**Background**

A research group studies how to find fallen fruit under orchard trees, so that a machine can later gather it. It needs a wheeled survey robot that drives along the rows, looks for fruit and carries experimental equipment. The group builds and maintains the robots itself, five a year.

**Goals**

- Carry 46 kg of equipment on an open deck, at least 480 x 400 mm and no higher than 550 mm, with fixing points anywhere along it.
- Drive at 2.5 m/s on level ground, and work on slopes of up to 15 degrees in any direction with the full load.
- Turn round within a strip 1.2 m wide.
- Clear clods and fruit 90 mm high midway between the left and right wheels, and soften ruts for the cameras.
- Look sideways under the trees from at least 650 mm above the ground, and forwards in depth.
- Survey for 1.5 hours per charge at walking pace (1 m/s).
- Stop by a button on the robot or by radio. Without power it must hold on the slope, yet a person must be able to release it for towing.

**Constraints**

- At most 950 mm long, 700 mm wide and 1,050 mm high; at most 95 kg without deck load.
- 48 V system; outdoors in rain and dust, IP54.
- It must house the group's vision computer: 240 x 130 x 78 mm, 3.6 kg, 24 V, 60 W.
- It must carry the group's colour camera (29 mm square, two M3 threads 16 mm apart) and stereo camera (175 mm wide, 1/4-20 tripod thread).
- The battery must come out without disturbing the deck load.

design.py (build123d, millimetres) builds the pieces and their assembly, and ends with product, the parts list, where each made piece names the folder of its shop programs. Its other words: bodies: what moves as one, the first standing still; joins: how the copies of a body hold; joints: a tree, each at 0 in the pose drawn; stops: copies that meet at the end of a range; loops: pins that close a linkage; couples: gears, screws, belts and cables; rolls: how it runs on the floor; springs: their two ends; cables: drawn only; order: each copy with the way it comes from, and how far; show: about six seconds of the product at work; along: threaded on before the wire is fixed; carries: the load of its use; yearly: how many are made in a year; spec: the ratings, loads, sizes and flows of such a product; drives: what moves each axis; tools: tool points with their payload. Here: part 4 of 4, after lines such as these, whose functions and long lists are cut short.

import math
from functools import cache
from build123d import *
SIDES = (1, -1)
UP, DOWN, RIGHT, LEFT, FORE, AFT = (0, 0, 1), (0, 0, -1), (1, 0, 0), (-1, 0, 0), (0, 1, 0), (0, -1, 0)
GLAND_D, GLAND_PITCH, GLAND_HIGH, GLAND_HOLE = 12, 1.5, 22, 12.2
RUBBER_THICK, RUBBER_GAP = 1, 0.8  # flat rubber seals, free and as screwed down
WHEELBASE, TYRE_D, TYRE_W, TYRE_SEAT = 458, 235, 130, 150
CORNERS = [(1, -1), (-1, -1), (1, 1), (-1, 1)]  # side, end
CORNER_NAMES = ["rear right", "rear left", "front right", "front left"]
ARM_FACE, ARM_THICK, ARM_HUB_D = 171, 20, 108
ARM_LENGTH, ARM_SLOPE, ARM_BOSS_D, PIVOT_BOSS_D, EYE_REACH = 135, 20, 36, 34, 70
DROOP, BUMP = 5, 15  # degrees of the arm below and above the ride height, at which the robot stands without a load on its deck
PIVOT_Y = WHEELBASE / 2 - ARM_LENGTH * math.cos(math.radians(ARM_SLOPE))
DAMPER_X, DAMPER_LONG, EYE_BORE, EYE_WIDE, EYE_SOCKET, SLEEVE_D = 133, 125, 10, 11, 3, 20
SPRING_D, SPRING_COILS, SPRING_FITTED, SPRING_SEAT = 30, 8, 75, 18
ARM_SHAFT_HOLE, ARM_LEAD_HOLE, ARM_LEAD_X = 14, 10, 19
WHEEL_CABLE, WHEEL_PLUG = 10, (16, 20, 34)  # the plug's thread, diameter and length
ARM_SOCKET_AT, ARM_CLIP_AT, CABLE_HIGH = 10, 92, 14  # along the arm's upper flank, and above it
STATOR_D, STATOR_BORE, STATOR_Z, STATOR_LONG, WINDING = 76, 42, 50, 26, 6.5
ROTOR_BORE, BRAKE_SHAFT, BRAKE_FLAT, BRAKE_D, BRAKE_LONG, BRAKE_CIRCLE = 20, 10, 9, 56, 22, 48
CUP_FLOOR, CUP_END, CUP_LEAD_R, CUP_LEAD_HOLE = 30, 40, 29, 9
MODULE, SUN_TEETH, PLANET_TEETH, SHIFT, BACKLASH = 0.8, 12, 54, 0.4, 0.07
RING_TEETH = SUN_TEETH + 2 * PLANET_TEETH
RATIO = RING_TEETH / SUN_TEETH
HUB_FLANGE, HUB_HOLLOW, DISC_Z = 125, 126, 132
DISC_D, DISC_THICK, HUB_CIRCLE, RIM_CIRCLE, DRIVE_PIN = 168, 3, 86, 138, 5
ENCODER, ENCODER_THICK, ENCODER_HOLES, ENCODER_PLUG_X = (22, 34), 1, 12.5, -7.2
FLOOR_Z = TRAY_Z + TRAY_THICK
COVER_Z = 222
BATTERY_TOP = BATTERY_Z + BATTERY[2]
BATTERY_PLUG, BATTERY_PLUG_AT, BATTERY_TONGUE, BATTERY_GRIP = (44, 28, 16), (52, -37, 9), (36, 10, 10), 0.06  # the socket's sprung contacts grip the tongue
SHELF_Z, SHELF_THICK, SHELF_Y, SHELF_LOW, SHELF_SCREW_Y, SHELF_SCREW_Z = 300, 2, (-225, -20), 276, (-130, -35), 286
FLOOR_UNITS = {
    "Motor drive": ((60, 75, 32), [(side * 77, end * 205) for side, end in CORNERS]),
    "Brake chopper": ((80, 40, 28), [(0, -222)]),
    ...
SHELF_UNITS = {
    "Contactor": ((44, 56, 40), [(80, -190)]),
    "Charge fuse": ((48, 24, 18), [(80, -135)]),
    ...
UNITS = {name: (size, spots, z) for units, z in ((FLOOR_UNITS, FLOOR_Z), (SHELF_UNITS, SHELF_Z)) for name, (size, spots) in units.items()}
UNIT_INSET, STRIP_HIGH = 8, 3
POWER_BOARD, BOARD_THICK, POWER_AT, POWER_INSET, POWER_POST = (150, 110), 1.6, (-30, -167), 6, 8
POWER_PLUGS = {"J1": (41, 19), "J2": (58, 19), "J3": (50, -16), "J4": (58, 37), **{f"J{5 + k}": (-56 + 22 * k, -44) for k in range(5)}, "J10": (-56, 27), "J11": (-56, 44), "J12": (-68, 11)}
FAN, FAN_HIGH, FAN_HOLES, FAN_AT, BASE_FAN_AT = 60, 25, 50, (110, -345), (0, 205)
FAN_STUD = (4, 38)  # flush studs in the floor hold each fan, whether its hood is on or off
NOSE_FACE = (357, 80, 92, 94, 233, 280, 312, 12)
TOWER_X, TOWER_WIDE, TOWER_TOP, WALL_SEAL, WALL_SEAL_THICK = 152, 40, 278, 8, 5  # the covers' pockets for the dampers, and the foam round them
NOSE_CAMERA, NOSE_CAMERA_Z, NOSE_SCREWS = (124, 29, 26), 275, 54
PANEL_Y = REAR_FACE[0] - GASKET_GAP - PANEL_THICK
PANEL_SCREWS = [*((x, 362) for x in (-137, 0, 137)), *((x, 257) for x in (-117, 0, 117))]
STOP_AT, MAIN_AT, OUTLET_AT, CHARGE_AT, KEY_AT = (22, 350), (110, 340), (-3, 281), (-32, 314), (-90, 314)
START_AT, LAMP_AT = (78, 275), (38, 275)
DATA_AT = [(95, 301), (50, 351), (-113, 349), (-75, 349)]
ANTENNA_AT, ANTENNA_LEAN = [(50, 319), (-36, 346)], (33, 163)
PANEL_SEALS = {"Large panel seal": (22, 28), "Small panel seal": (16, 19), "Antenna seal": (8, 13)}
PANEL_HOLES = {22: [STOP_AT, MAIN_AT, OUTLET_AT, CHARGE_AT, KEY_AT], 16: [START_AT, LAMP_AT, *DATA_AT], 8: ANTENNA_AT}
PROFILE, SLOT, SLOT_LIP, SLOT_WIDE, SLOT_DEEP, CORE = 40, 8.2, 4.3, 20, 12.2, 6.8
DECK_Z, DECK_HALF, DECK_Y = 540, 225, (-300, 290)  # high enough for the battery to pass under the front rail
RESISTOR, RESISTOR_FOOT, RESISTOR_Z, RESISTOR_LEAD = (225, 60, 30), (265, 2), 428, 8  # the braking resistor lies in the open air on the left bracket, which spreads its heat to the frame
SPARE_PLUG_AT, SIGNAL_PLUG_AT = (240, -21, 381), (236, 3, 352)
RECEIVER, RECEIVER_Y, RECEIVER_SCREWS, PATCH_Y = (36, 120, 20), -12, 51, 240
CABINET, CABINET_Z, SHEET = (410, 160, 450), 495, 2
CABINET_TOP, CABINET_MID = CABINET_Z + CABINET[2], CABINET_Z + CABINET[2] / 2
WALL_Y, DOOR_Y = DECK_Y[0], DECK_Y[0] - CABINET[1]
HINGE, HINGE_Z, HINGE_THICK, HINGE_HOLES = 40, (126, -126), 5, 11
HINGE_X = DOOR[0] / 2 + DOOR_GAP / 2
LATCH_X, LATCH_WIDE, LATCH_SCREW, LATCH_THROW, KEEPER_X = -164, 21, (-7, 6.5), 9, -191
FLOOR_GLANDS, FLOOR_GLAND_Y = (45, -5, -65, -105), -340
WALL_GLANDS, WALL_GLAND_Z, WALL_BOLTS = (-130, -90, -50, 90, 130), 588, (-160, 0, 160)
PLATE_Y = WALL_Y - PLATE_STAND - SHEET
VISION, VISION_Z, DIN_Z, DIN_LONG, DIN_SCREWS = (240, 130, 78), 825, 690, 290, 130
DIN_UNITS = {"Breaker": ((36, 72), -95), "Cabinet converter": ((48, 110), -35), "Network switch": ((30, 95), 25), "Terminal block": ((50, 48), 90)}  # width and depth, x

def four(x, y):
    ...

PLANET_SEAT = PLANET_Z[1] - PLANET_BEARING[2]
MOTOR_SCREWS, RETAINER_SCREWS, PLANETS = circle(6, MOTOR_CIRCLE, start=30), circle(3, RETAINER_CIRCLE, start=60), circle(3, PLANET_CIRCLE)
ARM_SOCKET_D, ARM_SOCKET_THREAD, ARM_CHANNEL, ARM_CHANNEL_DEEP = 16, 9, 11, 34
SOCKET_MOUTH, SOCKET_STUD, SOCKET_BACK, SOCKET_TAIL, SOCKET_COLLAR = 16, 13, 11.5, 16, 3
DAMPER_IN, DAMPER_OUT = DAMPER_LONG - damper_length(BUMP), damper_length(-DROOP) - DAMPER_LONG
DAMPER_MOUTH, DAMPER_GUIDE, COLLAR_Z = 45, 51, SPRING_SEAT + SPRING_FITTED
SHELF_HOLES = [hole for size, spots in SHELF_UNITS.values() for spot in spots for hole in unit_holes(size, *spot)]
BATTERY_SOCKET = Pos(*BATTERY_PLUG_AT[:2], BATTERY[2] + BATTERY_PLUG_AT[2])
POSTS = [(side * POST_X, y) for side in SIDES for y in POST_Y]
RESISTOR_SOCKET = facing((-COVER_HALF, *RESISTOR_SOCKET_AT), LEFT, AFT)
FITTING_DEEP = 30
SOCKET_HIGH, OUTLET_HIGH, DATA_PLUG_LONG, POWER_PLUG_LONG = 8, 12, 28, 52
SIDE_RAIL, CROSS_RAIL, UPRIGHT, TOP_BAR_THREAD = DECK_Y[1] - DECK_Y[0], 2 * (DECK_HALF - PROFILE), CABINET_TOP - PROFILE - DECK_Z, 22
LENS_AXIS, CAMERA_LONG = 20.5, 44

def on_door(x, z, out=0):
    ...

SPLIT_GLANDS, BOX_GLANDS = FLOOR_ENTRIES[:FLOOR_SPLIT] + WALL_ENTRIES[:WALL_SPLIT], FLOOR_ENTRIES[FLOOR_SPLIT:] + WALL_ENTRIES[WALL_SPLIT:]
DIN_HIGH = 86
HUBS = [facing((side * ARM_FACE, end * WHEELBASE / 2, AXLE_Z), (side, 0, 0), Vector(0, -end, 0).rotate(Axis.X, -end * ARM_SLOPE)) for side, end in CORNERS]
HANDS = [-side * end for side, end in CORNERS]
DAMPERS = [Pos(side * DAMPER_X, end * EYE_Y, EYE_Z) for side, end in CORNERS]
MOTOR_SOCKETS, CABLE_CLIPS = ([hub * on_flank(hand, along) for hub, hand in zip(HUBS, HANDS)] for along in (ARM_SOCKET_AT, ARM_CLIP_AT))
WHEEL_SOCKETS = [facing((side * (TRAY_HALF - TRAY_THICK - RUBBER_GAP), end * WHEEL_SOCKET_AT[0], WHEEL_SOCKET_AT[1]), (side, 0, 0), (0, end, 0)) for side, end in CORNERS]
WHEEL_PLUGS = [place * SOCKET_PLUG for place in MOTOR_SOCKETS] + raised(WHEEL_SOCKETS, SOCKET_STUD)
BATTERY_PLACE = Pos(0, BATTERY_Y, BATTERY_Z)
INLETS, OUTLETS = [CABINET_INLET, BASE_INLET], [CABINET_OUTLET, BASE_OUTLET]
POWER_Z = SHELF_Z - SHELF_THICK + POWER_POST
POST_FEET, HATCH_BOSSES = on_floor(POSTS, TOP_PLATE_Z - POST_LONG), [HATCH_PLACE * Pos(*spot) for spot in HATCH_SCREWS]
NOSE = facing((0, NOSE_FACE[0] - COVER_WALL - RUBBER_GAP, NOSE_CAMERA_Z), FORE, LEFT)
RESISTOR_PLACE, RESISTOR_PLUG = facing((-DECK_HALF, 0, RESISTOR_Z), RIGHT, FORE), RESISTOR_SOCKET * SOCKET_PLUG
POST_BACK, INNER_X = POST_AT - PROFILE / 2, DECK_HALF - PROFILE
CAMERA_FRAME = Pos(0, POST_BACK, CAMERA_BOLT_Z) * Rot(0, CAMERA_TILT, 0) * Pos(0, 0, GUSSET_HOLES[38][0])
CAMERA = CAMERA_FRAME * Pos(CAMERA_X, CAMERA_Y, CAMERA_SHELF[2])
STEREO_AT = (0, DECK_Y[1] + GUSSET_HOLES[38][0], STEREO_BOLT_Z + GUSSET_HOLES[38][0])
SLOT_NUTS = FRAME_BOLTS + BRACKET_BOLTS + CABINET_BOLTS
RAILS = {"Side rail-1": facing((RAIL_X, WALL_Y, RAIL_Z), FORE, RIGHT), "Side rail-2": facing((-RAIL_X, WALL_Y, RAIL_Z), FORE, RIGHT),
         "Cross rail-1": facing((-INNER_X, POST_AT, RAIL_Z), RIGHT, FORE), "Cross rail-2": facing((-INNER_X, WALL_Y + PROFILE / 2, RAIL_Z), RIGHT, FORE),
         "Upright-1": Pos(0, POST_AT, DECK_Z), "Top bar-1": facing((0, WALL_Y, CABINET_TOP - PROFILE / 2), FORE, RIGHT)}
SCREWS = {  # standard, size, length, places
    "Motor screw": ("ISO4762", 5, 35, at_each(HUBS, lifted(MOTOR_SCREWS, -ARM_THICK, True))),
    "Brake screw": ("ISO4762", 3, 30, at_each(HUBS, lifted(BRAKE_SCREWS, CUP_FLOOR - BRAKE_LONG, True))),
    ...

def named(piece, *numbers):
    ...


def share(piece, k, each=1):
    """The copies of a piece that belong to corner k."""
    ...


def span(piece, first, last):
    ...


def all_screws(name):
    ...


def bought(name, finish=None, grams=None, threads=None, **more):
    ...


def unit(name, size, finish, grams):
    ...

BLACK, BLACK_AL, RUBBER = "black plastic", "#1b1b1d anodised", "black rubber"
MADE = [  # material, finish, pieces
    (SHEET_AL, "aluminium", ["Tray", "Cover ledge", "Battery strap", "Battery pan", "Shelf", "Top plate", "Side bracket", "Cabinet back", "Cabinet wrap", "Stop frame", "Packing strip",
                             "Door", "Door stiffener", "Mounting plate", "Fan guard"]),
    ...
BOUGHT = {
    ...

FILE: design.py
    "Vision computer": unit("fanless vision computer 24 V 60 W", VISION, BLACK_AL, 3600),
    "Mounting rail": bought(f"mounting rail 35 x 7.5 x {DIN_LONG}", "zinc steel", 95),
    "Breaker": bought("two-pole circuit breaker 60 V DC 6 A", "white plastic", 240, material="PA6"),
    "Cabinet converter": bought("rail-mounted DC converter 48 V to 24 V 120 W", "grey plastic", 560, material="PC"),
    "Network switch": bought("rail-mounted network switch 24 V 4 W", "#2a4d8f plastic", 260, material="PC"),
    "Terminal block": bought("rail-mounted terminal block 24 V 20 A, eight ways", "grey plastic", 110, material="PA6"),
    "Fan": bought("fan 60 x 25, 24 V 2 W", BLACK, 65),
    **{name: bought("CLINCH M4") for name in ("Clinch nut", "Strap nut", "Hood nut")},
    "Fan stud": bought("STUD M{}x{}".format(*FAN_STUD)),
    "Latch nut": bought("CLINCH M3"),
    **{f"{place} nut": bought("ISO10511 M4", "stainless steel") for place in ("Ledge", "Pan", "Fan")},
    **{f"{place} nut": bought("ISO7040 M6", "stainless steel") for place in ("Cradle", "Resistor")},
    "Foot nut": bought("ISO7040 M8", "stainless steel"),
}
PIECES = {name: {"folder": name.lower().replace(" ", "_"), "material": material, "finish": finish} for material, finish, names in MADE for name in names} | BOUGHT

MOTOR_RATED, MOTOR_PEAK, MOTOR_RPM, GEAR_YIELD = 2, 5, 2450, 0.97  # the gears run in a fill of grease that isn't listed
ARMS = [f"{'Swing arm' if hand > 0 else 'Mirrored swing arm'}-{HANDS[:k + 1].count(hand)}" for k, hand in enumerate(HANDS)]
bodies, joins, joints, stops, loops, couples, springs, drives, order = {"chassis": ["Tray-1"]}, [], [], [], [], [], [], [], []


def join(how, piece, *others):
    joins.extend([other, piece, how] for other in others)


def put(names, way=None, travel=40, **more):
    return {"put": [names] if isinstance(names, str) else names, **({"from": list(way), "travel": travel} if way else {}), **more}


def group(name, *steps):
    order.append({"group": name, "steps": list(steps)})


def point(place, x=0, y=0, z=0):
    return [round(v, 3) for v in (place * Pos(x, y, z)).position]


def way_of(place, x=0, y=0, z=1):
    return [round(v, 4) + 0.0 for v in (place * Pos(x, y, z)).position - place.position]


def screwed(name, first=1, last=None, travel=None, then=None):
    """One step for each direction from which these screws come; then: a further move that takes them out into the open."""
    length, places = SCREWS[name][2:]
    ways, travel = {}, travel or length + 2
    for copy, place in list(zip(all_screws(name), places))[first - 1:last]:
        ways.setdefault(tuple(way_of(place)), []).append(copy)
    return [put(those, path=[[v * travel for v in way], then]) if then else put(those, way, travel) for way, those in ways.items()]

for k, (name, hub, (side, end)) in enumerate(zip(CORNER_NAMES, HUBS, CORNERS)):
    def mine(piece, each=1):
        return share(piece, k, each)

    def one(piece):
        return mine(piece)[0]

    def my_screws(piece):
        each = len(SCREWS[piece][3]) // 4
        return screwed(piece, k * each + 1, (k + 1) * each)

    arm, wheel, rotor, damper, rod = (f"{name} {part}" for part in ("arm", "wheel", "rotor", "damper", "rod"))
    out, inward, lower = (side, 0, 0), (-side, 0, 0), k + 5
    spring = f"{'Front spring' if end > 0 else 'Spring'}-{k % 2 + 1}"
    inner, outer, race_in, race_out = mine("Shaft bearing inner", 2), mine("Shaft bearing outer", 2), mine("Wheel bearing inner", 2), mine("Wheel bearing outer", 2)
    bodies[arm] = [ARMS[k], *outer, *race_in, *mine("Pivot bush", 2), *(f"{piece}-{lower}" for piece in ("Eye sleeve", "Eye washer", "Damper screw")),
                   *map(one, ("Hub cap", "Cap gasket", "Encoder board", "Motor housing", "Wave washer", "Brake cup", "Cup O-ring", "Flange O-ring", "Stator", "Brake", "Bearing retainer")),
                   *map(one, ("Bearing spacer", "Motor dowel", "Motor socket", "Stud seal", "Wheel plug", "Cable clip", "Clip screw")),
                   *(c for piece in ("Planet pin", "Planet bearing inner", "Planet clip", "Brake screw", "Retainer screw") for c in mine(piece, 3)),
                   *mine("Motor screw", 6), *mine("Encoder screw", 2), *mine("Cap screw", 4)]
    bodies[wheel] = [*race_out, *map(one, ("Lip seal", "Drum", "Ring gear", "Drum O-ring", "Cover O-ring", "Hub cover", "Rim", "Tyre", "Tyre foam", "Wheel disc")),
                     *mine("Drive pin", 3), *(c for piece in ("Ring screw", "Rim screw", "Hub screw") for c in mine(piece, 6))]
    bodies[rotor] = [*inner, *map(one, ("Rotor shaft", "Rotor", "Magnet carrier", "Encoder magnet", "Brake disc"))]
    bodies[damper], bodies[rod] = [one("Damper body"), one("Preload ring")], [*map(one, ("Damper rod", "Bump stop", "Rebound stop")), spring]

    joints += [{"name": arm, "type": "hinge", "on": "chassis", "moves": arm, "at": point(hub, ARM_LENGTH), "axis": [end, 0, 0], "range": [-DROOP, BUMP], "holds_by": "load"},  # it droops into a rut
               {"name": wheel, "type": "hinge", "on": arm, "moves": wheel, "at": point(hub, z=DISC_Z / 2), "axis": LEFT},
               {"name": rotor, "type": "hinge", "on": arm, "moves": rotor, "at": point(hub, z=STATOR_Z), "axis": LEFT},
               {"name": damper, "type": "hinge", "on": "chassis", "moves": damper, "at": point(DAMPERS[k], z=DAMPER_LONG), "axis": RIGHT},
               {"name": rod, "type": "slide", "on": damper, "moves": rod, "at": point(DAMPERS[k], z=DAMPER_MOUTH), "axis": UP, "range": [-DAMPER_OUT, DAMPER_IN]}]
    loops.append({"between": [rod, arm], "at": point(DAMPERS[k]), "axis": RIGHT})
    stops += [{"joint": arm, "at": -DROOP, "between": [one("Rebound stop"), one("Damper body")]}, {"joint": arm, "at": BUMP, "between": [one("Bump stop"), one("Damper body")]}]
    springs.append({"copy": spring, "from": [rod, point(DAMPERS[k], z=SPRING_SEAT)], "to": [damper, point(DAMPERS[k], z=COLLAR_Z)]})
    drives.append({"joint": wheel, "by": [one("Stator"), one("Rotor")], "rated": MOTOR_RATED * RATIO * GEAR_YIELD, "peak": MOTOR_PEAK * RATIO * GEAR_YIELD, "speed": 6 * MOTOR_RPM / RATIO, "brake": True})
    for j, (planet, pin, ring_in, ring_out) in enumerate(zip(*(mine(piece, 3) for piece in ("Planet", "Planet pin", "Planet bearing inner", "Planet bearing outer")))):
        idler = f"{name} planet {j + 1}"
        bodies[idler] = [planet, ring_out]
        joints.append({"name": idler, "type": "hinge", "on": arm, "moves": idler, "at": point(hub * PLANETS[j], z=PLANET_SEAT), "axis": LEFT})
        couples.append({"follows": idler, "drive": wheel, "ratio": RING_TEETH / PLANET_TEETH, "between": [planet, one("Ring gear")]})
        join("press", planet, ring_out)
        join("press", pin, ring_in)
        group(idler, put(planet), put([ring_in, ring_out], out, 12))
    couples.append({"follows": rotor, "drive": f"{name} planet 1", "ratio": -PLANET_TEETH / SUN_TEETH, "between": [one("Rotor shaft"), mine("Planet", 3)[0]]})

    join("press", one("Rotor shaft"), *inner)
    join("glue", one("Rotor shaft"), one("Rotor"), one("Magnet carrier"), one("Brake disc"))  # only the brake's hub is bonded, on its flat; the disc that floats on it is drawn in one with it
    join("glue", one("Magnet carrier"), one("Encoder magnet"))
    join("press", one("Motor housing"), one("Motor dowel"), *mine("Planet pin", 3))
    join("glue", one("Motor housing"), one("Stator"))
    join("glue", one("Brake cup"), outer[0])
    join("press", one("Drum"), *race_out, one("Lip seal"))
    join("press", one("Hub cover"), *mine("Drive pin", 3))
    join("press", ARMS[k], *mine("Pivot bush", 2))
    join("glue", one("Rim"), one("Tyre"))

    group(f"{name} shaft", put(one("Rotor shaft")), put(one("Rotor"), inward, 85), put([inner[0], outer[0]], inward, 50), put([inner[1], outer[1]], out, 35),
          put(one("Magnet carrier"), inward, 10), put(one("Encoder magnet"), inward, 8))
    group(f"{name} cup", put(one("Brake cup")), put(one("Cup O-ring"), out, 10), put(one("Flange O-ring"), inward, 8))
    group(f"{name} drum", put(one("Drum")), put([race_in[0], race_out[0]], inward, 30), put(one("Lip seal"), inward, 15), put(one("Bearing spacer"), out, 65), put([race_in[1], race_out[1]], out, 25))
    group(f"{name} ring", put(one("Ring gear")), put(one("Drum O-ring"), inward, 8))
    group(f"{name} lid", put(one("Hub cover")), put(one("Cover O-ring"), inward, 8), put(mine("Drive pin", 3), out, 15))
    group(f"{name} motor", put(one("Motor housing")), put(mine("Planet pin", 3), out, 15), put(one("Motor dowel"), inward, 10), put(one("Stator"), inward, 85), put(one("Wave washer"), inward, 95), put(f"@{name} shaft", inward, 115),
          put(f"@{name} cup", inward, 50), put([one("Brake"), one("Brake disc")], inward, 40), *my_screws("Brake screw"), put(f"@{name} drum", out, 105), put(one("Bearing retainer"), out, 25), *my_screws("Retainer screw"),
          *(put(f"@{name} planet {j}", out, 15) for j in (1, 2, 3)), *(put(clip, way_of(hub * place, -1, 0, 0), 10) for clip, place in zip(mine("Planet clip", 3), PLANETS)),
          put(f"@{name} ring", out, 25), put(f"@{name} lid", out, 10), *my_screws("Ring screw"))
    group(arm, put(ARMS[k]), put(mine("Pivot bush", 2)[0], out, 20), put(mine("Pivot bush", 2)[1], inward, 20), put(f"@{name} motor", out, 15), *my_screws("Motor screw"),
          put(one("Encoder board"), inward, 20), *my_screws("Encoder screw"), *(put(one(piece), way_of(MOTOR_SOCKETS[k]), 12) for piece in ("Stud seal", "Motor socket")),
          put(one("Cable clip"), way_of(CABLE_CLIPS[k]), 12), *my_screws("Clip screw"), put(one("Cap gasket"), inward, 10), put(one("Hub cap"), inward, 10), *my_screws("Cap screw"))
    group(damper, put([one("Damper body"), one("Damper rod"), one("Bump stop"), one("Rebound stop")]), put(spring, UP, 120), put(one("Preload ring"), UP, 45), put(f"Eye sleeve-{lower}", out, 15))
    group(wheel, put(one("Rim")), put([one("Tyre"), one("Tyre foam")], out, 130), put(one("Wheel disc"), out, 10), *my_screws("Rim screw"))

bodies["door"] = ["Door-1", "Door stiffener-1", "Pull gasket-1", "Door pull-1", *span("Door leaf", 1, 2), *span("Latch case", 1, 2), *span("Hinge screw", 5, 8), *span("Clinch nut", 11, 14), *span("Latch screw", 5, 8), *span("Latch nut", 5, 8)]
LATCHES = ["upper latch", "lower latch"]
joints.append({"name": "door", "type": "hinge", "on": "chassis", "moves": "door", "at": point(on_door(HINGE_X, 0, HINGE_THICK)), "axis": UP, "range": [0, 180],
               "after": {latch: LATCH_THROW for latch in LATCHES}, "holds_by": ["Latch bolt-1", "Latch keeper-1"]})
stops += [{"joint": "door", "at": 0, "between": ["Door-1", "Door gasket-1"]}, {"joint": "door", "at": 180, "between": ["Door leaf-1", "Fixed leaf-1"]}]
for n, (latch, z) in enumerate(zip(LATCHES, HINGE_Z), 1):
    pair = [f"Latch bolt-{n}", f"Latch case-{n}"]
    bodies[latch] = pair[:1]
    joints.append({"name": latch, "type": "slide", "on": "door", "moves": latch, "at": point(on_door(LATCH_X, z, 5.5)), "axis": RIGHT, "range": [0, LATCH_THROW], "holds_by": pair})
    stops += [{"joint": latch, "at": at, "between": pair} for at in (0, LATCH_THROW)]

CORNER_SEALS = span("Corner seal", 1, 2) + span("Mirrored corner seal", 1, 2)
join("glue", "Tray-1", *CORNER_SEALS, *span("Wall seal", 1, 2), *span("End seal", 1, 2))
join("glue", "Battery pan-1", "Battery mat-1")
join("press", "Battery-1", "Battery plug-1")  # the grip of its sprung contacts
join("press", "Shelf-1", *span("Board standoff", 1, 4), *span("Clinch nut", 1, 4))
PANEL_INSERTS, ROOF_INSERTS = span("Panel insert", 1, len(PANEL_SCREWS)), span("Roof insert", 1, len(POST_FEET + HATCH_BOSSES))
join("press", "Rear cover-1", *span("Sill insert", 1, 4), *PANEL_INSERTS, *ROOF_INSERTS, *span("Hood insert", 1, 2))  # the knurled inserts are melted in
join("press", "Front cover-1", *span("Sill insert", 5, 8))  # melted in too
join("glue", "Rear cover-1", "Type plate-1", "Seam seal-1", "Hatch gasket-1", "Panel gasket-1")
join("glue", "Front cover-1", "Project plate-1")
join("glue", "Top bar-1", "Satellite antenna-1")
join("press", "Cabinet back-1", *span("Plate standoff", 1, 4), *span("Fan stud", 1, 4), *named("Hood nut", 1, 2, 5, 6))
join("press", "Tray-1", *span("Fan stud", 5, 8), *span("Hood nut", 3, 4))
join("glue", "Cabinet back-1", "Cabinet wrap-1", *span("Cabinet seal", 1, 2))  # the wrap's laps are bedded in the same sealant, which isn't drawn there
join("glue", "Stop frame-1", "Door gasket-1", *span("Packing strip", 1, 2))
join("glue", "Cabinet wrap-1", *span("Packing strip", 1, 2))
join("glue", "Door-1", "Door stiffener-1")
join("press", "Mounting plate-1", *span("Clinch nut", 5, 6))
join("press", "Cabinet wrap-1", *span("Clinch nut", 7, 10), *span("Latch nut", 1, 4))
join("press", "Door-1", *span("Clinch nut", 11, 14), *span("Latch nut", 5, 8))
join("snap", "Door-1", "Door pull-1")
join("snap", "Mounting rail-1", *(f"{name}-1" for name in DIN_UNITS))


def from_sides(piece, first, inward=False, travel=15):
    """Four copies, one at each corner, that come along x."""
    return [put(named(piece, first + k, first + k + 2), (-side if inward else side, 0, 0), travel) for k, side in enumerate(SIDES)]


def vented(n):
    """The steps for one of the four openings, once its nuts or inserts are in: the first two have a fan."""
    place = (INLETS + OUTLETS)[n - 1]
    inside = way_of(place, z=-1)
    fan = [put(f"Fan-{n}", inside), put(f"Fan guard-{n}", inside), put(share("Fan nut", n - 1, 4), inside, 15)] if n <= len(INLETS) else []
    return [*fan, *(put(f"{piece}-{n}", way_of(place), 15) for piece in ("Hood gasket", "Vent filter", "Vent hood")), *screwed("Hood screw", 2 * n - 1, 2 * n)]


def slot_nuts(name):
    """The nuts that slide into one profile from its end."""
    def off_axis(place, nut):
        x, y, z = (place.inverse() * nut * Pos(0, 0, -PROFILE / 2)).position
        return math.hypot(x, y)
    return [f"Slot nut-{n}" for n, nut in enumerate(SLOT_NUTS, 1) if off_axis(RAILS[name], nut) < 1]


for name, place in RAILS.items():
    group(name[:-2].lower() + name[-2:], put(name), put(slot_nuts(name), way_of(place), SIDE_RAIL + 20))
group("frame", put("@cross rail-1"), put("@side rail-1", RIGHT), put("@side rail-2", LEFT), put("@cross rail-2", UP, 50), put("@upright-1", UP), put("@top bar-1", UP),
      put(span("Large gusset", 1, 2), UP, 50), put(span("Large gusset", 3, 4), AFT, 50), put("Open gusset-1", RIGHT, 50), put(span("Small gusset", 1, 2), UP, 50),
      put("Satellite receiver-1", DOWN), *screwed("Frame screw", 1, 8, 90, [0, 0, -60]), *screwed("Frame screw", 21, 24, 50, [0, 0, -60]),
      *screwed("Frame screw", 9, 20), *screwed("Frame screw", 27), put("Small gusset-3", AFT), put("Small gusset-4", FORE), *screwed("Frame screw", 25, 26), put("Satellite antenna-1", UP),
      put("Stereo camera-1", UP), put("@camera", AFT, 60), *screwed("Gusset screw"), put("Tripod screw-1", DOWN, 15))
order.insert(-1, {"group": "camera", "steps": [put("Camera shelf-1"), put("Camera-1", way_of(CAMERA_FRAME)), *screwed("Camera screw"), put("Lens-1", way_of(CAMERA_FRAME, 1, 0, 0), 20)]})
group("shelf", put("Shelf-1"), put(span("Board standoff", 1, 4), DOWN, 12), *from_sides("Clinch nut", 1, True), put([c for name, (size, spots) in SHELF_UNITS.items() for c in span(name, 1, len(spots))], UP),
      *screwed("Unit screw", 1, len(SHELF_HOLES)), put("Power board-1", UP), *screwed("Board screw"))
group("panel", put("Rear panel-1"), put([c for name, (bore, outside) in PANEL_SEALS.items() for c in span(name, 1, len(PANEL_HOLES[bore]))], AFT),
      put(["Stop switch-1", "Stop mushroom-1"], AFT), put(["Key switch-1", "Key-1"], AFT),
      put([*(f"{name}-1" for name in ("Main switch", "Power outlet", "Charge socket", "Start button", "Lamp")), *span("Data socket", 1, 3), "Release socket-1"], AFT), put("Dust cap-1", AFT), put(span("Antenna", 1, 2), AFT),
      put([*span("Large panel nut", 1, 5), *span("Small panel nut", 1, 6), *span("Antenna nut", 1, 2)], FORE))
group("rear cover", put("Rear cover-1"), put(span("Sill insert", 1, 4), DOWN, 10), put(PANEL_INSERTS, AFT, 10), put(ROOF_INSERTS, UP, 10), put("Seam seal-1", FORE), put("Hatch gasket-1", UP),
      put("Panel gasket-1", AFT), put(span("Post", 1, len(POSTS)), UP), put("Type plate-1", RIGHT), put(span("Hood insert", 1, 2), LEFT, 10), *vented(4),
      put("Stud seal-5", LEFT, 10), put("Resistor socket-1", LEFT, 12), put("Resistor socket nut-1", RIGHT, 10), put("@panel", AFT), *screwed("Panel screw"))
for n in (1, 2):
    join("glue", f"Battery strap-{n}", f"Strap pad-{n}")
    join("press", f"Battery strap-{n}", *share("Strap nut", n - 1, 2))
    group(f"strap {n}", put(f"Battery strap-{n}"), put(f"Strap pad-{n}", DOWN, 80), *(put(nut, (-side, 0, 0), 10) for nut, side in zip(share("Strap nut", n - 1, 2), SIDES)))
group("front cover", put("Front cover-1"), put(span("Sill insert", 5, 8), DOWN, 10), put("Nose gasket-1", AFT, 10), put("Nose camera-1", AFT, 10), *screwed("Nose screw"), put("Project plate-1", RIGHT))
group("left bracket", put("Side bracket-2"), put("Brake resistor-1", RIGHT), *screwed("Resistor screw"), put(span("Resistor nut", 1, 2), RIGHT, 15))
group("mounting plate", put("Mounting plate-1"), put(span("Clinch nut", 5, 6), FORE), put(["Vision computer-1", "Mounting rail-1"], AFT), *screwed("Unit screw", len(SHELF_HOLES) + 1), *screwed("Rail screw"),
      put([f"{name}-1" for name in DIN_UNITS], AFT))
group("cabinet back", put("Cabinet back-1"), put(span("Plate standoff", 1, 4), FORE, 15), put(span("Fan stud", 1, 4), DOWN), put(span("Hood nut", 1, 2), UP, 10), put(span("Hood nut", 5, 6), AFT, 10),
      *(step for piece, places in (("Split gland", SPLIT_GLANDS), ("Gland", BOX_GLANDS)) for n, place in enumerate(places, 1)
        for step in (put(f"{piece}-{n}", way_of(place)), put(f"{piece} nut-{n}", way_of(place, z=-1), 15))), *vented(1), *vented(3))
group("wrap", put("Cabinet wrap-1"), put([*span("Clinch nut", 7, 10), *span("Latch nut", 1, 4)], FORE, 10))
group("door", put("Door-1"), put([*span("Clinch nut", 11, 14), *span("Latch nut", 5, 8)], FORE, 10), put("Door stiffener-1", FORE), put("Pull gasket-1", AFT), put("Door pull-1", AFT),
      *(put(named("Latch case", n) + named("Latch bolt", n), AFT) for n in (1, 2)), *screwed("Latch screw", 5), *(put(named("Fixed leaf", n) + named("Door leaf", n), AFT) for n in (1, 2)), *screwed("Hinge screw", 5))
# For service the wheels, the arms (one plug each), front cover, battery, rear panel, top plate and hatch come off in place.
# Rear cover and shelf come out after the frame has been lifted off whole, with the cabinet: four foot bolts and five plugs.
order += [
    put("Tray-1"), put(span("Fan stud", 5, 8), DOWN), put(span("Hood nut", 3, 4), UP, 10), put(CORNER_SEALS, in_place="poured"), put("Cover ledge-1", RIGHT), put("Cover ledge-2", LEFT), *screwed("Ledge screw"), *from_sides("Ledge nut", 1, True),
    *from_sides("Socket seal", 1, True), *from_sides("Wheel socket", 1, True, 20), *from_sides("Socket nut", 1), put("Wall seal-1", RIGHT), put("Wall seal-2", LEFT), put(span("End seal", 1, 2), UP, 20),
    put(span("Axle block", 1, 4), DOWN), *screwed("Block screw"), put("Battery pan-1", UP, 150), *screwed("Pan screw"), put(span("Pan nut", 1, 4), DOWN, 15), put("Battery mat-1", UP, 150), *vented(2),
    put([c for name, (size, spots) in FLOOR_UNITS.items() for c in span(name, 1, len(spots))], UP, 150), *screwed("Floor screw"),
    put(span("Axle", 1, 2), RIGHT, 300), *screwed("Axle set screw"), put(span("Damper bar", 1, 2), UP, 70), *from_sides("Eye sleeve", 1),
    *(put(f"@{name} damper", (side, 0, 0), 20) for name, (side, end) in zip(CORNER_NAMES, CORNERS)), *from_sides("Eye washer", 1), *screwed("Damper screw", 1, 4),
    *(put(f"@{name} arm", (side, 0, 0), 70) for name, (side, end) in zip(CORNER_NAMES, CORNERS)), *from_sides("Axle washer", 1), *screwed("Axle screw"),
    *from_sides("Eye washer", 5, True, 5), *screwed("Damper screw", 5),
    put("Cradle-1", DOWN, 60), *screwed("Cradle screw"), put(span("Cradle nut", 1, 4), DOWN, 15),
    *(put(f"Wheel plug-{n}", path=[[v * travel for v in way_of(place)], [0, 0, 150]]) for n, (place, travel) in enumerate(zip(WHEEL_PLUGS, [10] * 4 + [50] * 4), 1)),
    put("@shelf", UP), *screwed("Shelf screw"), put("@rear cover", UP, 170), *screwed("Cover screw", 1, 4),
    put("Hatch-1", UP), *screwed("Hatch screw"), put("Top plate-1", UP), *screwed("Top plate screw"),
    *(put(f"@{name} wheel", (side, 0, 0), 135) for name, (side, end) in zip(CORNER_NAMES, CORNERS)), *screwed("Hub screw"),
    put("Side bracket-1", UP, 50), put("@left bracket", UP, 50), *screwed("Foot bolt"), *from_sides("Foot nut", 1, True), put("Resistor plug-1", AFT, 10), put("@frame", UP, 50), *screwed("Bracket screw"),
    put("@cabinet back", AFT), *screwed("Cabinet screw", then=[0, -170, 60]), *screwed("Top bar screw", then=[0, -170, -60]), put("@mounting plate", AFT, 170), *screwed("Plate screw"),
    put("Stop frame-1", RIGHT, 410), put(["Door gasket-1", *span("Packing strip", 1, 2)], AFT), put("@wrap", AFT, 170), put(span("Rear rivet", 1, 6), AFT, 12), put(span("Side rivet", 1, 3), RIGHT, 10), put(span("Side rivet", 4, 6), LEFT, 10),
    put(span("Cabinet seal", 1, 2), in_place="poured"), put("@door", AFT), *screwed("Hinge screw", 1, 4), put(span("Latch keeper", 1, 2), LEFT, 15), *screwed("Latch screw", 1, 4),
    put(["Network plug-1", "Power plug-1", *span("Data plug", 1, 2)], AFT, 10), put(["Spare plug-1", "Signal plug-1"], RIGHT),
    put("Battery-1", path=[[0, 0, 110], [0, NOSE_FACE[0], 0]]), *(put(f"@strap {n}", UP, 80) for n in (1, 2)), *screwed("Strap screw"), put("Battery plug-1", AFT, 12),
    put("@front cover", path=[[0, 0, TOWER_TOP - COVER_Z], [0, NOSE_FACE[0], 0]]), *screwed("Cover screw", 5),
]

# Wiring

BEND, LEAD_OUT, BAY_Y, PLUG_TOP = 5, 20, -250, 11.7  # bends are of five diameters where there is room, and of three at the least
RED, GREY, BLUE, WHITE, YELLOW = "#b0161c plastic", "#5d6878 plastic", "#2a55b0 plastic", "white plastic", "#d8b020 plastic"
cables = []


def cable(d, finish, corners, radius=None, body=lambda spot: "chassis"):
    """Straight runs between the corners, joined by arcs."""
    corners = [Vector(corner) for corner in corners]
    runs = [b - a for a, b in zip(corners, corners[1:])]
    wanted = [0, *((radius or BEND * d) * math.tan(math.radians(a.get_angle(b)) / 2) for a, b in zip(runs, runs[1:])), 0]
    room = [min(1, run.length / max(a + b, 1)) for run, a, b in zip(runs, wanted, wanted[1:])]
    through = [(corners[0], runs[0])]
    for k, (before, after) in enumerate(zip(runs, runs[1:]), 1):
        reach = wanted[k] * min(room[k - 1], room[k])
        through += [(corners[k] - before.normalized() * reach, before), (corners[k] + after.normalized() * reach, after)]
    through.append((corners[-1], runs[-1]))
    through = [step for step, last in zip(through, [None, *through]) if not last or (step[0] - last[0]).length > 0.05]
    cables.append({"d": d, "finish": finish, "through": [[body(spot), [round(v, 2) for v in spot], [round(v, 3) for v in way.normalized()]] for spot, way in through]})


def socket(name, along=0, n=0):
    size, spots, z = UNITS[name]
    return (spots[n][0] + along, spots[n][1], z + size[2] + STRIP_HIGH)


def on_board(name, along=0):
    return (POWER_AT[0] + POWER_PLUGS[name][0] + along, POWER_AT[1] + POWER_PLUGS[name][1], POWER_Z + PLUG_TOP)


def in_panel(spot, across=0, deep=FITTING_DEEP):
    return (spot[0] + across, PANEL_Y - RUBBER_GAP + deep, spot[1])


def on_drive(k, along):
    """along counts outward."""
    return socket("Motor drive", CORNERS[k][0] * along, k)


def on_battery(along):
    return point(BATTERY_PLACE * BATTERY_SOCKET, along, -BATTERY_PLUG[1])


def rise(start, level):
    """From a socket to a level: straight up from a lid, slanting from the rear panel and from the battery's plug."""
    x, y, z = start
    if y < SHELF_Y[0]:
        return [start, (x, max(y + LEAD_OUT, -288), z), (x, BAY_Y, level)]
    return [start, (x, y, level)] if y < SHELF_Y[1] or z < SHELF_Z else [start, (x, y - LEAD_OUT, z), (x, y - 3 * LEAD_OUT, level)]


def bridge(d, finish, start, end, level):
    cable(d, finish, rise(start, level) + rise(end, level)[::-1])


# Rails:
#   48 V, 54 A steady and 126 A at the drives' peak, in 16 mm2: battery plug, 80 A main fuse, main switch, the power board's 180 A terminals J1 to J4, and the contactor between J2 and J3.
#   58 V, 10 A: charge socket, charge fuse, the battery's protection board. The charger's plug opens the stop circuit, so the robot can't drive, and the chopper is off the battery.
#   48 V, 48 A steady and 120 A at the peak: behind the contactor, a 30 A fuse, an XT60 plug (J5, J6, J8, J9) and two 4 mm2 wires for each drive (12 A, 30 A peak).
#   60 V, 27 A: on the same side, J7 to the brake chopper, which switches in only above the full battery's voltage, and from it by a plugged lead (2.5 mm2) to the resistor on the left bracket.
#     When the battery can't, the resistor takes the 0.6 kW of a laden stop on a bank, and 220 W for good: downhill the base computer holds the speed to that, 1.5 m/s on 10 degrees and 0.8 on 15.
#   48 V, 10 A: J10 to both converters.
#   48 V, 10 A: J11 to the panel's outlet, and from there to the cabinet's breaker and converter.
#   24 V, 4 A: the first converter, for the base's fan, the safety relay, the key switch and the drives' brake supply.
#   12 V, 8 A: the second converter, for the base computer and the router.
#   24 V, 5 A: the cabinet's converter, through the terminal block to the vision computer, network switch, fan and spare plugs.
#   5 V: from the computers' USB ports to the cameras, the inertial sensor and the satellite receiver, and from each drive to its encoder.
# Each motor, with its Hall sensors, thermistor, brake (24 V, 0.3 A) and encoder, hangs on its own drive by a screened hybrid cable (phases 1.5 mm2) with a plug at each end.
# The drives limit speeding up and slowing down to RAMP, so their peak torque serves only in skid turns and over clods. On ground steeper than SLOPE the tilt switch stops the robot before it can rear or roll over.
# One chain through the drives carries CAN from the base computer, both torque-off channels, the brake supply and the brake release.
# Stop button, key switch, start button, radio stop, tilt switch, the charge socket's contacts, the resistor's thermostat and the release relay's break contact are inputs of the safety relay.
# A stop opens both torque-off channels and the contactor, and lets the brakes fall in; the contactor's mirror contact bars a new start if it has stuck.
# A start first closes J12, so that the board's relay fills the drives' capacitors through 47 ohms, and closes the contactor a second later.
# To tow the robot, the release relay breaks the stop circuit and lifts all four brakes. Its diodes take 24 V from the converter, or from outside at the capped socket, and feed the radio stop too.
# Its coil hangs on that supply through the key's spring-return tow contact, the stop button's third contact and the radio stop's, in series: letting go of the key, or either stop, lets the brakes fall in.
MAIN_LEAD, MAIN_LEVEL = 8, BATTERY_TOP + BATTERY_PLUG_AT[2]
HARNESS = [  # diameter, colour, from, to, level
    (MAIN_LEAD, RED, socket("Main fuse", 24), in_panel(MAIN_AT, 5), MAIN_LEVEL),
    (MAIN_LEAD, RED, in_panel(MAIN_AT, -5), on_board("J1"), 350),
    (MAIN_LEAD, RED, on_board("J2"), socket("Contactor", 13), MAIN_LEVEL + 1),
    (MAIN_LEAD, RED, socket("Contactor", -11), on_board("J3"), MAIN_LEVEL + 1),
    (6, RUBBER, on_battery(12), socket("Charge fuse", -12), 364),
    (6, RUBBER, in_panel(CHARGE_AT), socket("Charge fuse", 4), 376),
    (6, RUBBER, on_board("J11"), in_panel(OUTLET_AT), 346),
    (3, YELLOW, socket("Safety relay", 38), socket("Contactor", 0), 356),
    (3, YELLOW, in_panel(STOP_AT), socket("Safety relay", 14), 342),
    (3, YELLOW, in_panel(KEY_AT, 4), socket("Safety relay", -18), 352),
    (3, YELLOW, in_panel(START_AT), socket("Safety relay", 32), 382),
    (2, RED, in_panel(LAMP_AT, -2), socket("Safety relay", 22), 370),
    (2, RUBBER, in_panel(LAMP_AT, 2), socket("Safety relay", 26), 372),
    (3, YELLOW, socket("Radio stop", -14), socket("Safety relay", 8), 346),
    (3, YELLOW, on_board("J12"), socket("Safety relay", -38), 346),
    (3, YELLOW, socket("Release relay", 14), socket("Safety relay", -6), 346),
    (3, RED, in_panel(KEY_AT, -4), socket("Release relay", -16), 364),
    (3, RED, in_panel(STOP_AT, 5), socket("Radio stop", 4), 366),
    (3, RED, socket("Radio stop", -22), socket("Release relay", 19), 334),
    (4, RED, in_panel(DATA_AT[3]), socket("Release relay", 7), 366),
    (3, YELLOW, in_panel(CHARGE_AT, -6), socket("Safety relay", -31), 362),
    (4, BLUE, in_panel(DATA_AT[0]), socket("Router", 14), 368),
    (2, RUBBER, in_panel(ANTENNA_AT[0], deep=12), socket("Router", -26), 336),
    (2, RUBBER, in_panel(ANTENNA_AT[1], deep=12), socket("Router", -33), 362),
]
for wire in HARNESS:
    bridge(*wire)
start, end = in_panel((KEY_AT[0], KEY_AT[1] + 5)), in_panel(STOP_AT, -5)
cable(3, RED, [start, *((x, y + LEAD_OUT / 2, z) for x, y, z in (start, end)), end])
for finish, start, end in ((RED, on_battery(0), socket("Main fuse", -18)), (RUBBER, on_battery(-12), on_board("J4"))):
    cable(MAIN_LEAD, finish, [*rise(start, MAIN_LEVEL)[:2], *rise(end, MAIN_LEVEL)[::-1]])

# Between the shelf and the floor, round its front or rear edge, and in a lane on each side of the battery
FRONT_GAP, REAR_GAP, UNDER_SHELF, LANE_X = SHELF_Y[1] + 14, SHELF_Y[0] - 16, SHELF_Z - 14, 99
POLES, FEED_AT, PORTS = 3.6, 8, (-23, -16, -10, -3)


def descend(d, finish, start, level, x, gap, end, low=UNDER_SHELF):
    cable(d, finish, [*rise(start, level), (x, gap, level), (x, gap, UNDER_SHELF), (*end[:2], low), end])


def lane(side, z, y0, y1, x=LANE_X):
    return [(side * x, y, z) for y in (y0, y1)]


for name, k in (("J5", 3), ("J6", 1), ("J7", None), ("J8", 0), ("J9", 2)):
    start, end = on_board(name), socket("Brake chopper", -28) if k is None else on_drive(k, FEED_AT)
    below = [(*end[:2], 252)] if end[1] < 0 else [*lane(CORNERS[k][0], UNDER_SHELF, -200, 165), (*end[:2], UNDER_SHELF)]
    for finish, way in ((RED, -1), (RUBBER, 1)):
        drop = [(start[0], REAR_GAP - 2 * way * (k in (0, 2)), z) for z in (340, UNDER_SHELF)]
        cable(4, finish, [(x + way * POLES, y, z) for x, y, z in (*rise(start, 340), *drop, *below, end)], 14)
descend(6, RUBBER, on_board("J10"), 356, -72, FRONT_GAP, socket("Converter", -26), 240)
descend(3, RED, socket("Safety relay", 1), 352, -50, FRONT_GAP, socket("Converter", -14), 240)
descend(3, RED, socket("Router", 30), 342, 84, FRONT_GAP, socket("Converter", 24, 1), 240)
descend(4, BLUE, socket("Router", -17), 344, 45, FRONT_GAP, socket("Base computer", 30))
descend(3, GREY, socket("Inertial sensor", 5), 340, 18, FRONT_GAP, socket("Base computer", 8))
descend(4, YELLOW, socket("Safety relay", -12), 361, -60, FRONT_GAP, on_drive(1, PORTS[1]))
descend(3, RED, socket("Release relay", -4), 338, -84, FRONT_GAP, on_drive(1, PORTS[2]))
descend(3, YELLOW, socket("Safety relay", 18), 352, -29, REAR_GAP, socket("Brake chopper", -8), 252)
descend(3, YELLOW, socket("Safety relay", -24), 340, -28, FRONT_GAP, socket("Tilt switch", -18), 236)
for spot, drop, along in ((DATA_AT[1], 36, 38), (DATA_AT[2], -108, -43)):
    start, end = in_panel(spot), socket("Base computer", along)
    cable(3.5, GREY, [start, (start[0], -284, start[2]), (drop, REAR_GAP - 16, 279), (end[0], -195, 279), (*end[:2], 279), end])
for d, finish, start, end, level in ((6, RUBBER, socket("Converter", 22), socket("Converter", -22, 1), 236), (3, RED, socket("Converter", -8, 1), socket("Base computer", 20), 276),
                                     (4, BLUE, socket("Base computer", 56), on_drive(0, PORTS[1]), 280), (5, BLUE, on_drive(2, PORTS[0]), on_drive(3, PORTS[0]), 245)):
    bridge(d, finish, start, end, level)
start, end = on_drive(0, PORTS[0]), on_drive(1, PORTS[0])
cable(5, BLUE, [*rise(start, 245), *((side * 34, -186, 245) for side in SIDES), *rise(end, 245)[::-1]])
cable(5, BLUE, [*rise(on_drive(1, PORTS[3]), 279), *lane(-1, 279, -150, 165, 97), *rise(on_drive(3, PORTS[3]), 279)[::-1]])
start = (-FAN / 2, BASE_FAN_AT[1] - 15, FLOOR_Z + 20)
cable(2.5, RED, [start, (start[0] - 10, *start[1:]), (start[0] - 10, start[1], 294), *lane(-1, 294, 165, -10), *rise(socket("Converter", -2), 294)[::-1]])
NOSE_SOCKET = point(NOSE, -30, 0, -NOSE_CAMERA[2])
cable(4, GREY, [*rise(socket("Base computer", 72), 279), *lane(1, 279, -70, 230), (NOSE_SOCKET[0], 290, NOSE_CAMERA_Z), NOSE_SOCKET])

# From the chopper over the tray's wall to the socket in the rear cover, and outside from its plug to the resistor
SIDE_BAY_X, RESISTOR_BEND = -133, 3 * RESISTOR_LEAD
start, end = point(RESISTOR_SOCKET, z=1 - ARM_SOCKET_THREAD), socket("Brake chopper", 20)
cable(RESISTOR_LEAD, RUBBER, [start, (SIDE_BAY_X, *start[1:]), (SIDE_BAY_X, -170, start[2]), (SIDE_BAY_X, -274, 260), (end[0], -274, 260), *rise(end, 260)[::-1]], RESISTOR_BEND)
start, end = point(RESISTOR_PLUG, z=WHEEL_PLUG[2]), point(RESISTOR_PLACE, -RESISTOR[0] / 2, -RESISTOR[1] / 4, RESISTOR[2] / 2)
cable(RESISTOR_LEAD, RUBBER, [start, *((x, end[1] - 40, z) for x, y, z in (start, end)), end], RESISTOR_BEND + 6)

# To each wheel: from the drive to the socket in the tray's wall, and by a plugged cable that bows between cradle and cover and is clipped on top of the arm.
# From the arm's socket the leads fan out in the encoder's pocket: three phases, Hall sensors with the thermistor, brake and encoder
CABLE_BOW, CABLE_BEND = 190, 3 * WHEEL_CABLE

for k, (name, hub, hand, (side, end)) in enumerate(zip(CORNER_NAMES, HUBS, HANDS, CORNERS)):
    x, y, z = point(WHEEL_SOCKETS[k], SOCKET_TAIL, 0, -SOCKET_BACK)
    top, tail = on_drive(k, abs(x) - FLOOR_UNITS["Motor drive"][1][0][0]), point(WHEEL_PLUGS[k + 4], z=WHEEL_PLUG[2])
    cable(WHEEL_CABLE, RUBBER, [(x, y, z), (x, end * 80, z), (x, end * 140, top[2] + CABLE_BEND), *rise(top, top[2] + CABLE_BEND)[::-1]], CABLE_BEND)
    cable(WHEEL_CABLE, RUBBER, [tail, (side * CABLE_BOW, *tail[1:]), (side * CABLE_BOW, end * 65, tail[2]), point(CABLE_CLIPS[k], 16, 0, CABLE_HIGH), point(WHEEL_PLUGS[k], z=WHEEL_PLUG[2])],
          CABLE_BEND, lambda spot: f"{name} arm" if abs(spot.Y) > PIVOT_Y else "chassis")

    def lead(d, finish, fan, *corners):
        channel = [point(MOTOR_SOCKETS[k], fan[0], hand * fan[1], z) for z in (0, 4 - ARM_CHANNEL_DEEP)]
        cable(d, finish, [*channel, *(point(hub, x, hand * y, z) for x, y, z in corners)], 3 * d, lambda spot: f"{name} arm")

    for colour, (across, along) in zip((RED, YELLOW, BLUE, GREY), four(1.3, 1.3)):
        x, outer, floor = ARM_LEAD_X + 1.5 + across, CUP_LEAD_R + 1.6 + across, -ARM_THICK + 4 + along
        lead(2.5, colour, (across + 0.5, -along), (x, along, floor), (x, along, 0.2 - across / 2), (outer, along, 6.5 - across / 2), (outer, along, STATOR_Z - WINDING))
    lead(2, RUBBER, (-4, 1), (ARM_LEAD_X - 2.5, 0, -13), (ARM_LEAD_X - 2.5, 0, CUP_FLOOR - BRAKE_LONG))
    lead(2.5, WHITE, (-2.7, -2.4), (-18, 14, -15), (-18, 0, -9.5), (ENCODER_PLUG_X - 2.6, 0, -9.5))

# From the rear panel to the cabinet
GLAND_IN = CABINET_Z + 30


def on_module(name, top, x=0, out=20):
    return (DIN_UNITS[name][1] + x, PLATE_Y - out, DIN_Z + (DIN_HIGH if top else -DIN_HIGH) / 2)


def through_floor(n):
    return [(FLOOR_GLANDS[n], FLOOR_GLAND_Y, z) for z in (CABINET_Z - GLAND_HIGH - 14, GLAND_IN)]


def into_module(name, x=0, out=20):
    end = on_module(name, False, x, out)
    return [(*end[:2], end[2] - 30), end]


def into_computer(x, y=-420):
    return [(x, y, VISION_Z - 120), (x, y, VISION_Z), (x, PLATE_Y - VISION[2] - STRIP_HIGH, VISION_Z)]


def plug_tail(spot, out, straight=22):
    return [(spot[0], PANEL_Y - RUBBER_GAP - out - run, spot[1]) for run in (0, straight)]


DATA_OUT = SOCKET_HIGH + DATA_PLUG_LONG
cable(6, WHITE, [*plug_tail(DATA_AT[0], DATA_OUT, 24), (72, -385, 370), *through_floor(0), *into_module("Network switch")], 24)
cable(4, RUBBER, [*plug_tail(DATA_AT[1], DATA_OUT, 13), (34, -383, 392), *through_floor(1), (-5, -420, 600), *into_computer(5, -432)[1:]], 18)
cable(4, RUBBER, [*plug_tail(DATA_AT[2], DATA_OUT, 20), (-130, -405, 290), (-160, -365, 290), (-140, -355, 375), *through_floor(2), (-65, -365, 570), (75, -365, 570), *into_module("Terminal block", -18)], 25)
cable(6, RUBBER, [*plug_tail(OUTLET_AT, OUTLET_HIGH + POWER_PLUG_LONG, 24), (-95, -415, 262), (-112, -388, 375), *through_floor(3), *into_module("Breaker", -10, 26)], 30)

# In the cabinet
for d, finish, a, b, level in ((3.5, RED, on_module("Breaker", True), on_module("Cabinet converter", True), 750), (3, RED, on_module("Terminal block", True, -15), on_module("Network switch", True), 748),
                               (3.5, RED, on_module("Cabinet converter", False, 0, 45), on_module("Terminal block", False, -8, 28), 625)):
    cable(d, finish, [a, (*a[:2], level), (*b[:2], level), b])
start = on_module("Terminal block", True, 10)
cable(3.5, RED, [start, (*start[:2], 748), (start[0], -420, 748), *into_computer(start[0])[1:]])
cable(2.5, RED, [*((FAN_AT[0] + FAN / 2 + x, FAN_AT[1], CABINET_Z + z) for x, z in ((0, 20), (12, 20), (12, 75))), *into_module("Terminal block", 20, 28)])
cable(5, BLUE, [(DIN_UNITS["Network switch"][1], PLATE_Y - DIN_UNITS["Network switch"][0][1], DIN_Z), (DIN_UNITS["Network switch"][1], -430, DIN_Z), *into_computer(40, -430)[1:]])


# From the cabinet's front wall to the cameras, the satellite receiver and the spare plugs;
# each gland is drawn open, without the insert that grips its lead or its two wires
def through_wall(n, out, inside, x=0):
    return [(WALL_GLANDS[n] + x, WALL_Y + y, WALL_GLAND_Z) for y in (GLAND_HIGH + out, -inside)]


cable(4, RUBBER, [point(CAMERA, -CAMERA_LONG / 2, 0, LENS_AXIS), point(CAMERA, -CAMERA_LONG / 2 - 110, 0, LENS_AXIS), (-140, 150, 680), *through_wall(0, 240, 115), *into_computer(-100, -415)], 60)
cable(5, GREY, [(-50, STEREO_AT[1], STEREO_AT[2]), (-50, STEREO_AT[1], 760), (-12, DECK_Y[1] + 4, 700), (-12, DECK_Y[1] + 4, 485), (-12, POST_BACK - 6, 485), (-12, POST_BACK - 6, 555),
                (-22, 175, 592), (-38, 90, 608), *through_wall(1, 160, 125), *into_computer(-80, -425)], 90)
UNDER_BAR = DECK_Z + UPRIGHT - RECEIVER[2] + 6
cable(4, RUBBER, [(-12, RECEIVER_Y - RECEIVER_SCREWS + 8, UNDER_BAR), (-12, -85, UNDER_BAR), (-12, -120, UNDER_BAR + 11), (-12, -258, UNDER_BAR + 11), *through_wall(2, 20, 135), *into_computer(-60, -435)])
cable(2.5, RUBBER, [(-19, PATCH_Y, CABINET_TOP + 3), (-32, PATCH_Y, CABINET_TOP + 3), (-22, PATCH_Y - 40, CABINET_TOP - 20), (-22, 90, CABINET_TOP - 20), (-26, 70, UNDER_BAR), (-12, 55, UNDER_BAR),
                    (-12, RECEIVER_Y + RECEIVER_SCREWS - 8, UNDER_BAR)])
for d, finish, n, x, over, level, tail, along in ((2, RUBBER, 3, -1.2, -80, 533, SPARE_PLUG_AT, 0), (2, RED, 3, 1.2, -45, 527, SPARE_PLUG_AT, 6), (4, WHITE, 4, 0, 45, 516, SIGNAL_PLUG_AT, 13)):
    lane, hang = INNER_X - 4, (tail[0], tail[1] + x, tail[2])
    cable(d, finish, [hang, (*hang[:2], 430), (DECK_HALF + 12, (over + hang[1]) / 2 if n == 3 else over, DECK_Z + 12), (lane - 3, over, DECK_Z + 12), (lane, over - 30, level),
                      (lane, -190 if n == 4 else -150, level), *through_wall(n, 30, 30, x), *into_module("Terminal block", along, 14)], 25)

DECK_LOAD = 46  # kg: the base's payload of 65, less 19 for the frame and the cabinet
product = {
    "name": "Orchard robot for fallen fruit",
    "yearly": 5,
    "pieces": PIECES,
    "bodies": bodies,
    "joins": joins,
    "joints": joints,
    "stops": stops,
    "loops": loops,
    "couples": couples,
    "springs": springs,
    "drives": drives,
    "rolls": {"along": FORE, "wheels": [[f"{name} wheel", f"Tyre-{n}"] for n, name in enumerate(CORNER_NAMES, 1)]},
    "tools": [{"on": "Side rail-1", "at": [0, 0, DECK_Z], "payload_kg": DECK_LOAD}],  # the middle of the open deck, whose load lies on both side rails
    "carries": [{"on": span("Side rail", 1, 2), "newtons": round(9.81 * DECK_LOAD)}],
    "cables": cables,
    "order": order,
    "show": [
        {"move": {"roll": 300}, "seconds": 1, "steady": True},
        {"move": {"roll": 500, "front right arm": BUMP, "front left arm": BUMP / 2}, "seconds": 0.6, "steady": True},
        {"move": {"roll": 730, "front right arm": 0, "front left arm": 0}, "seconds": 0.7, "steady": True},
        {"move": {"roll": 500 + WHEELBASE, "rear right arm": BUMP, "rear left arm": BUMP / 2}, "seconds": 0.7, "steady": True},
        {"move": {"roll": 1150, "rear right arm": 0, "rear left arm": 0}, "seconds": 1},
        {"move": {latch: LATCH_THROW for latch in LATCHES}, "seconds": 0.4},
        {"move": {"door": 110}, "seconds": 1.5},
    ],
    "spec": {"size": [2 * (ARM_FACE + DISC_Z + DISC_THICK), None, CABINET_TOP], "grams": 84000, "volts": 48, "ip": 54},  # the mass is an estimate: the base's 65 kg, and 19 for frame and cabinet
}
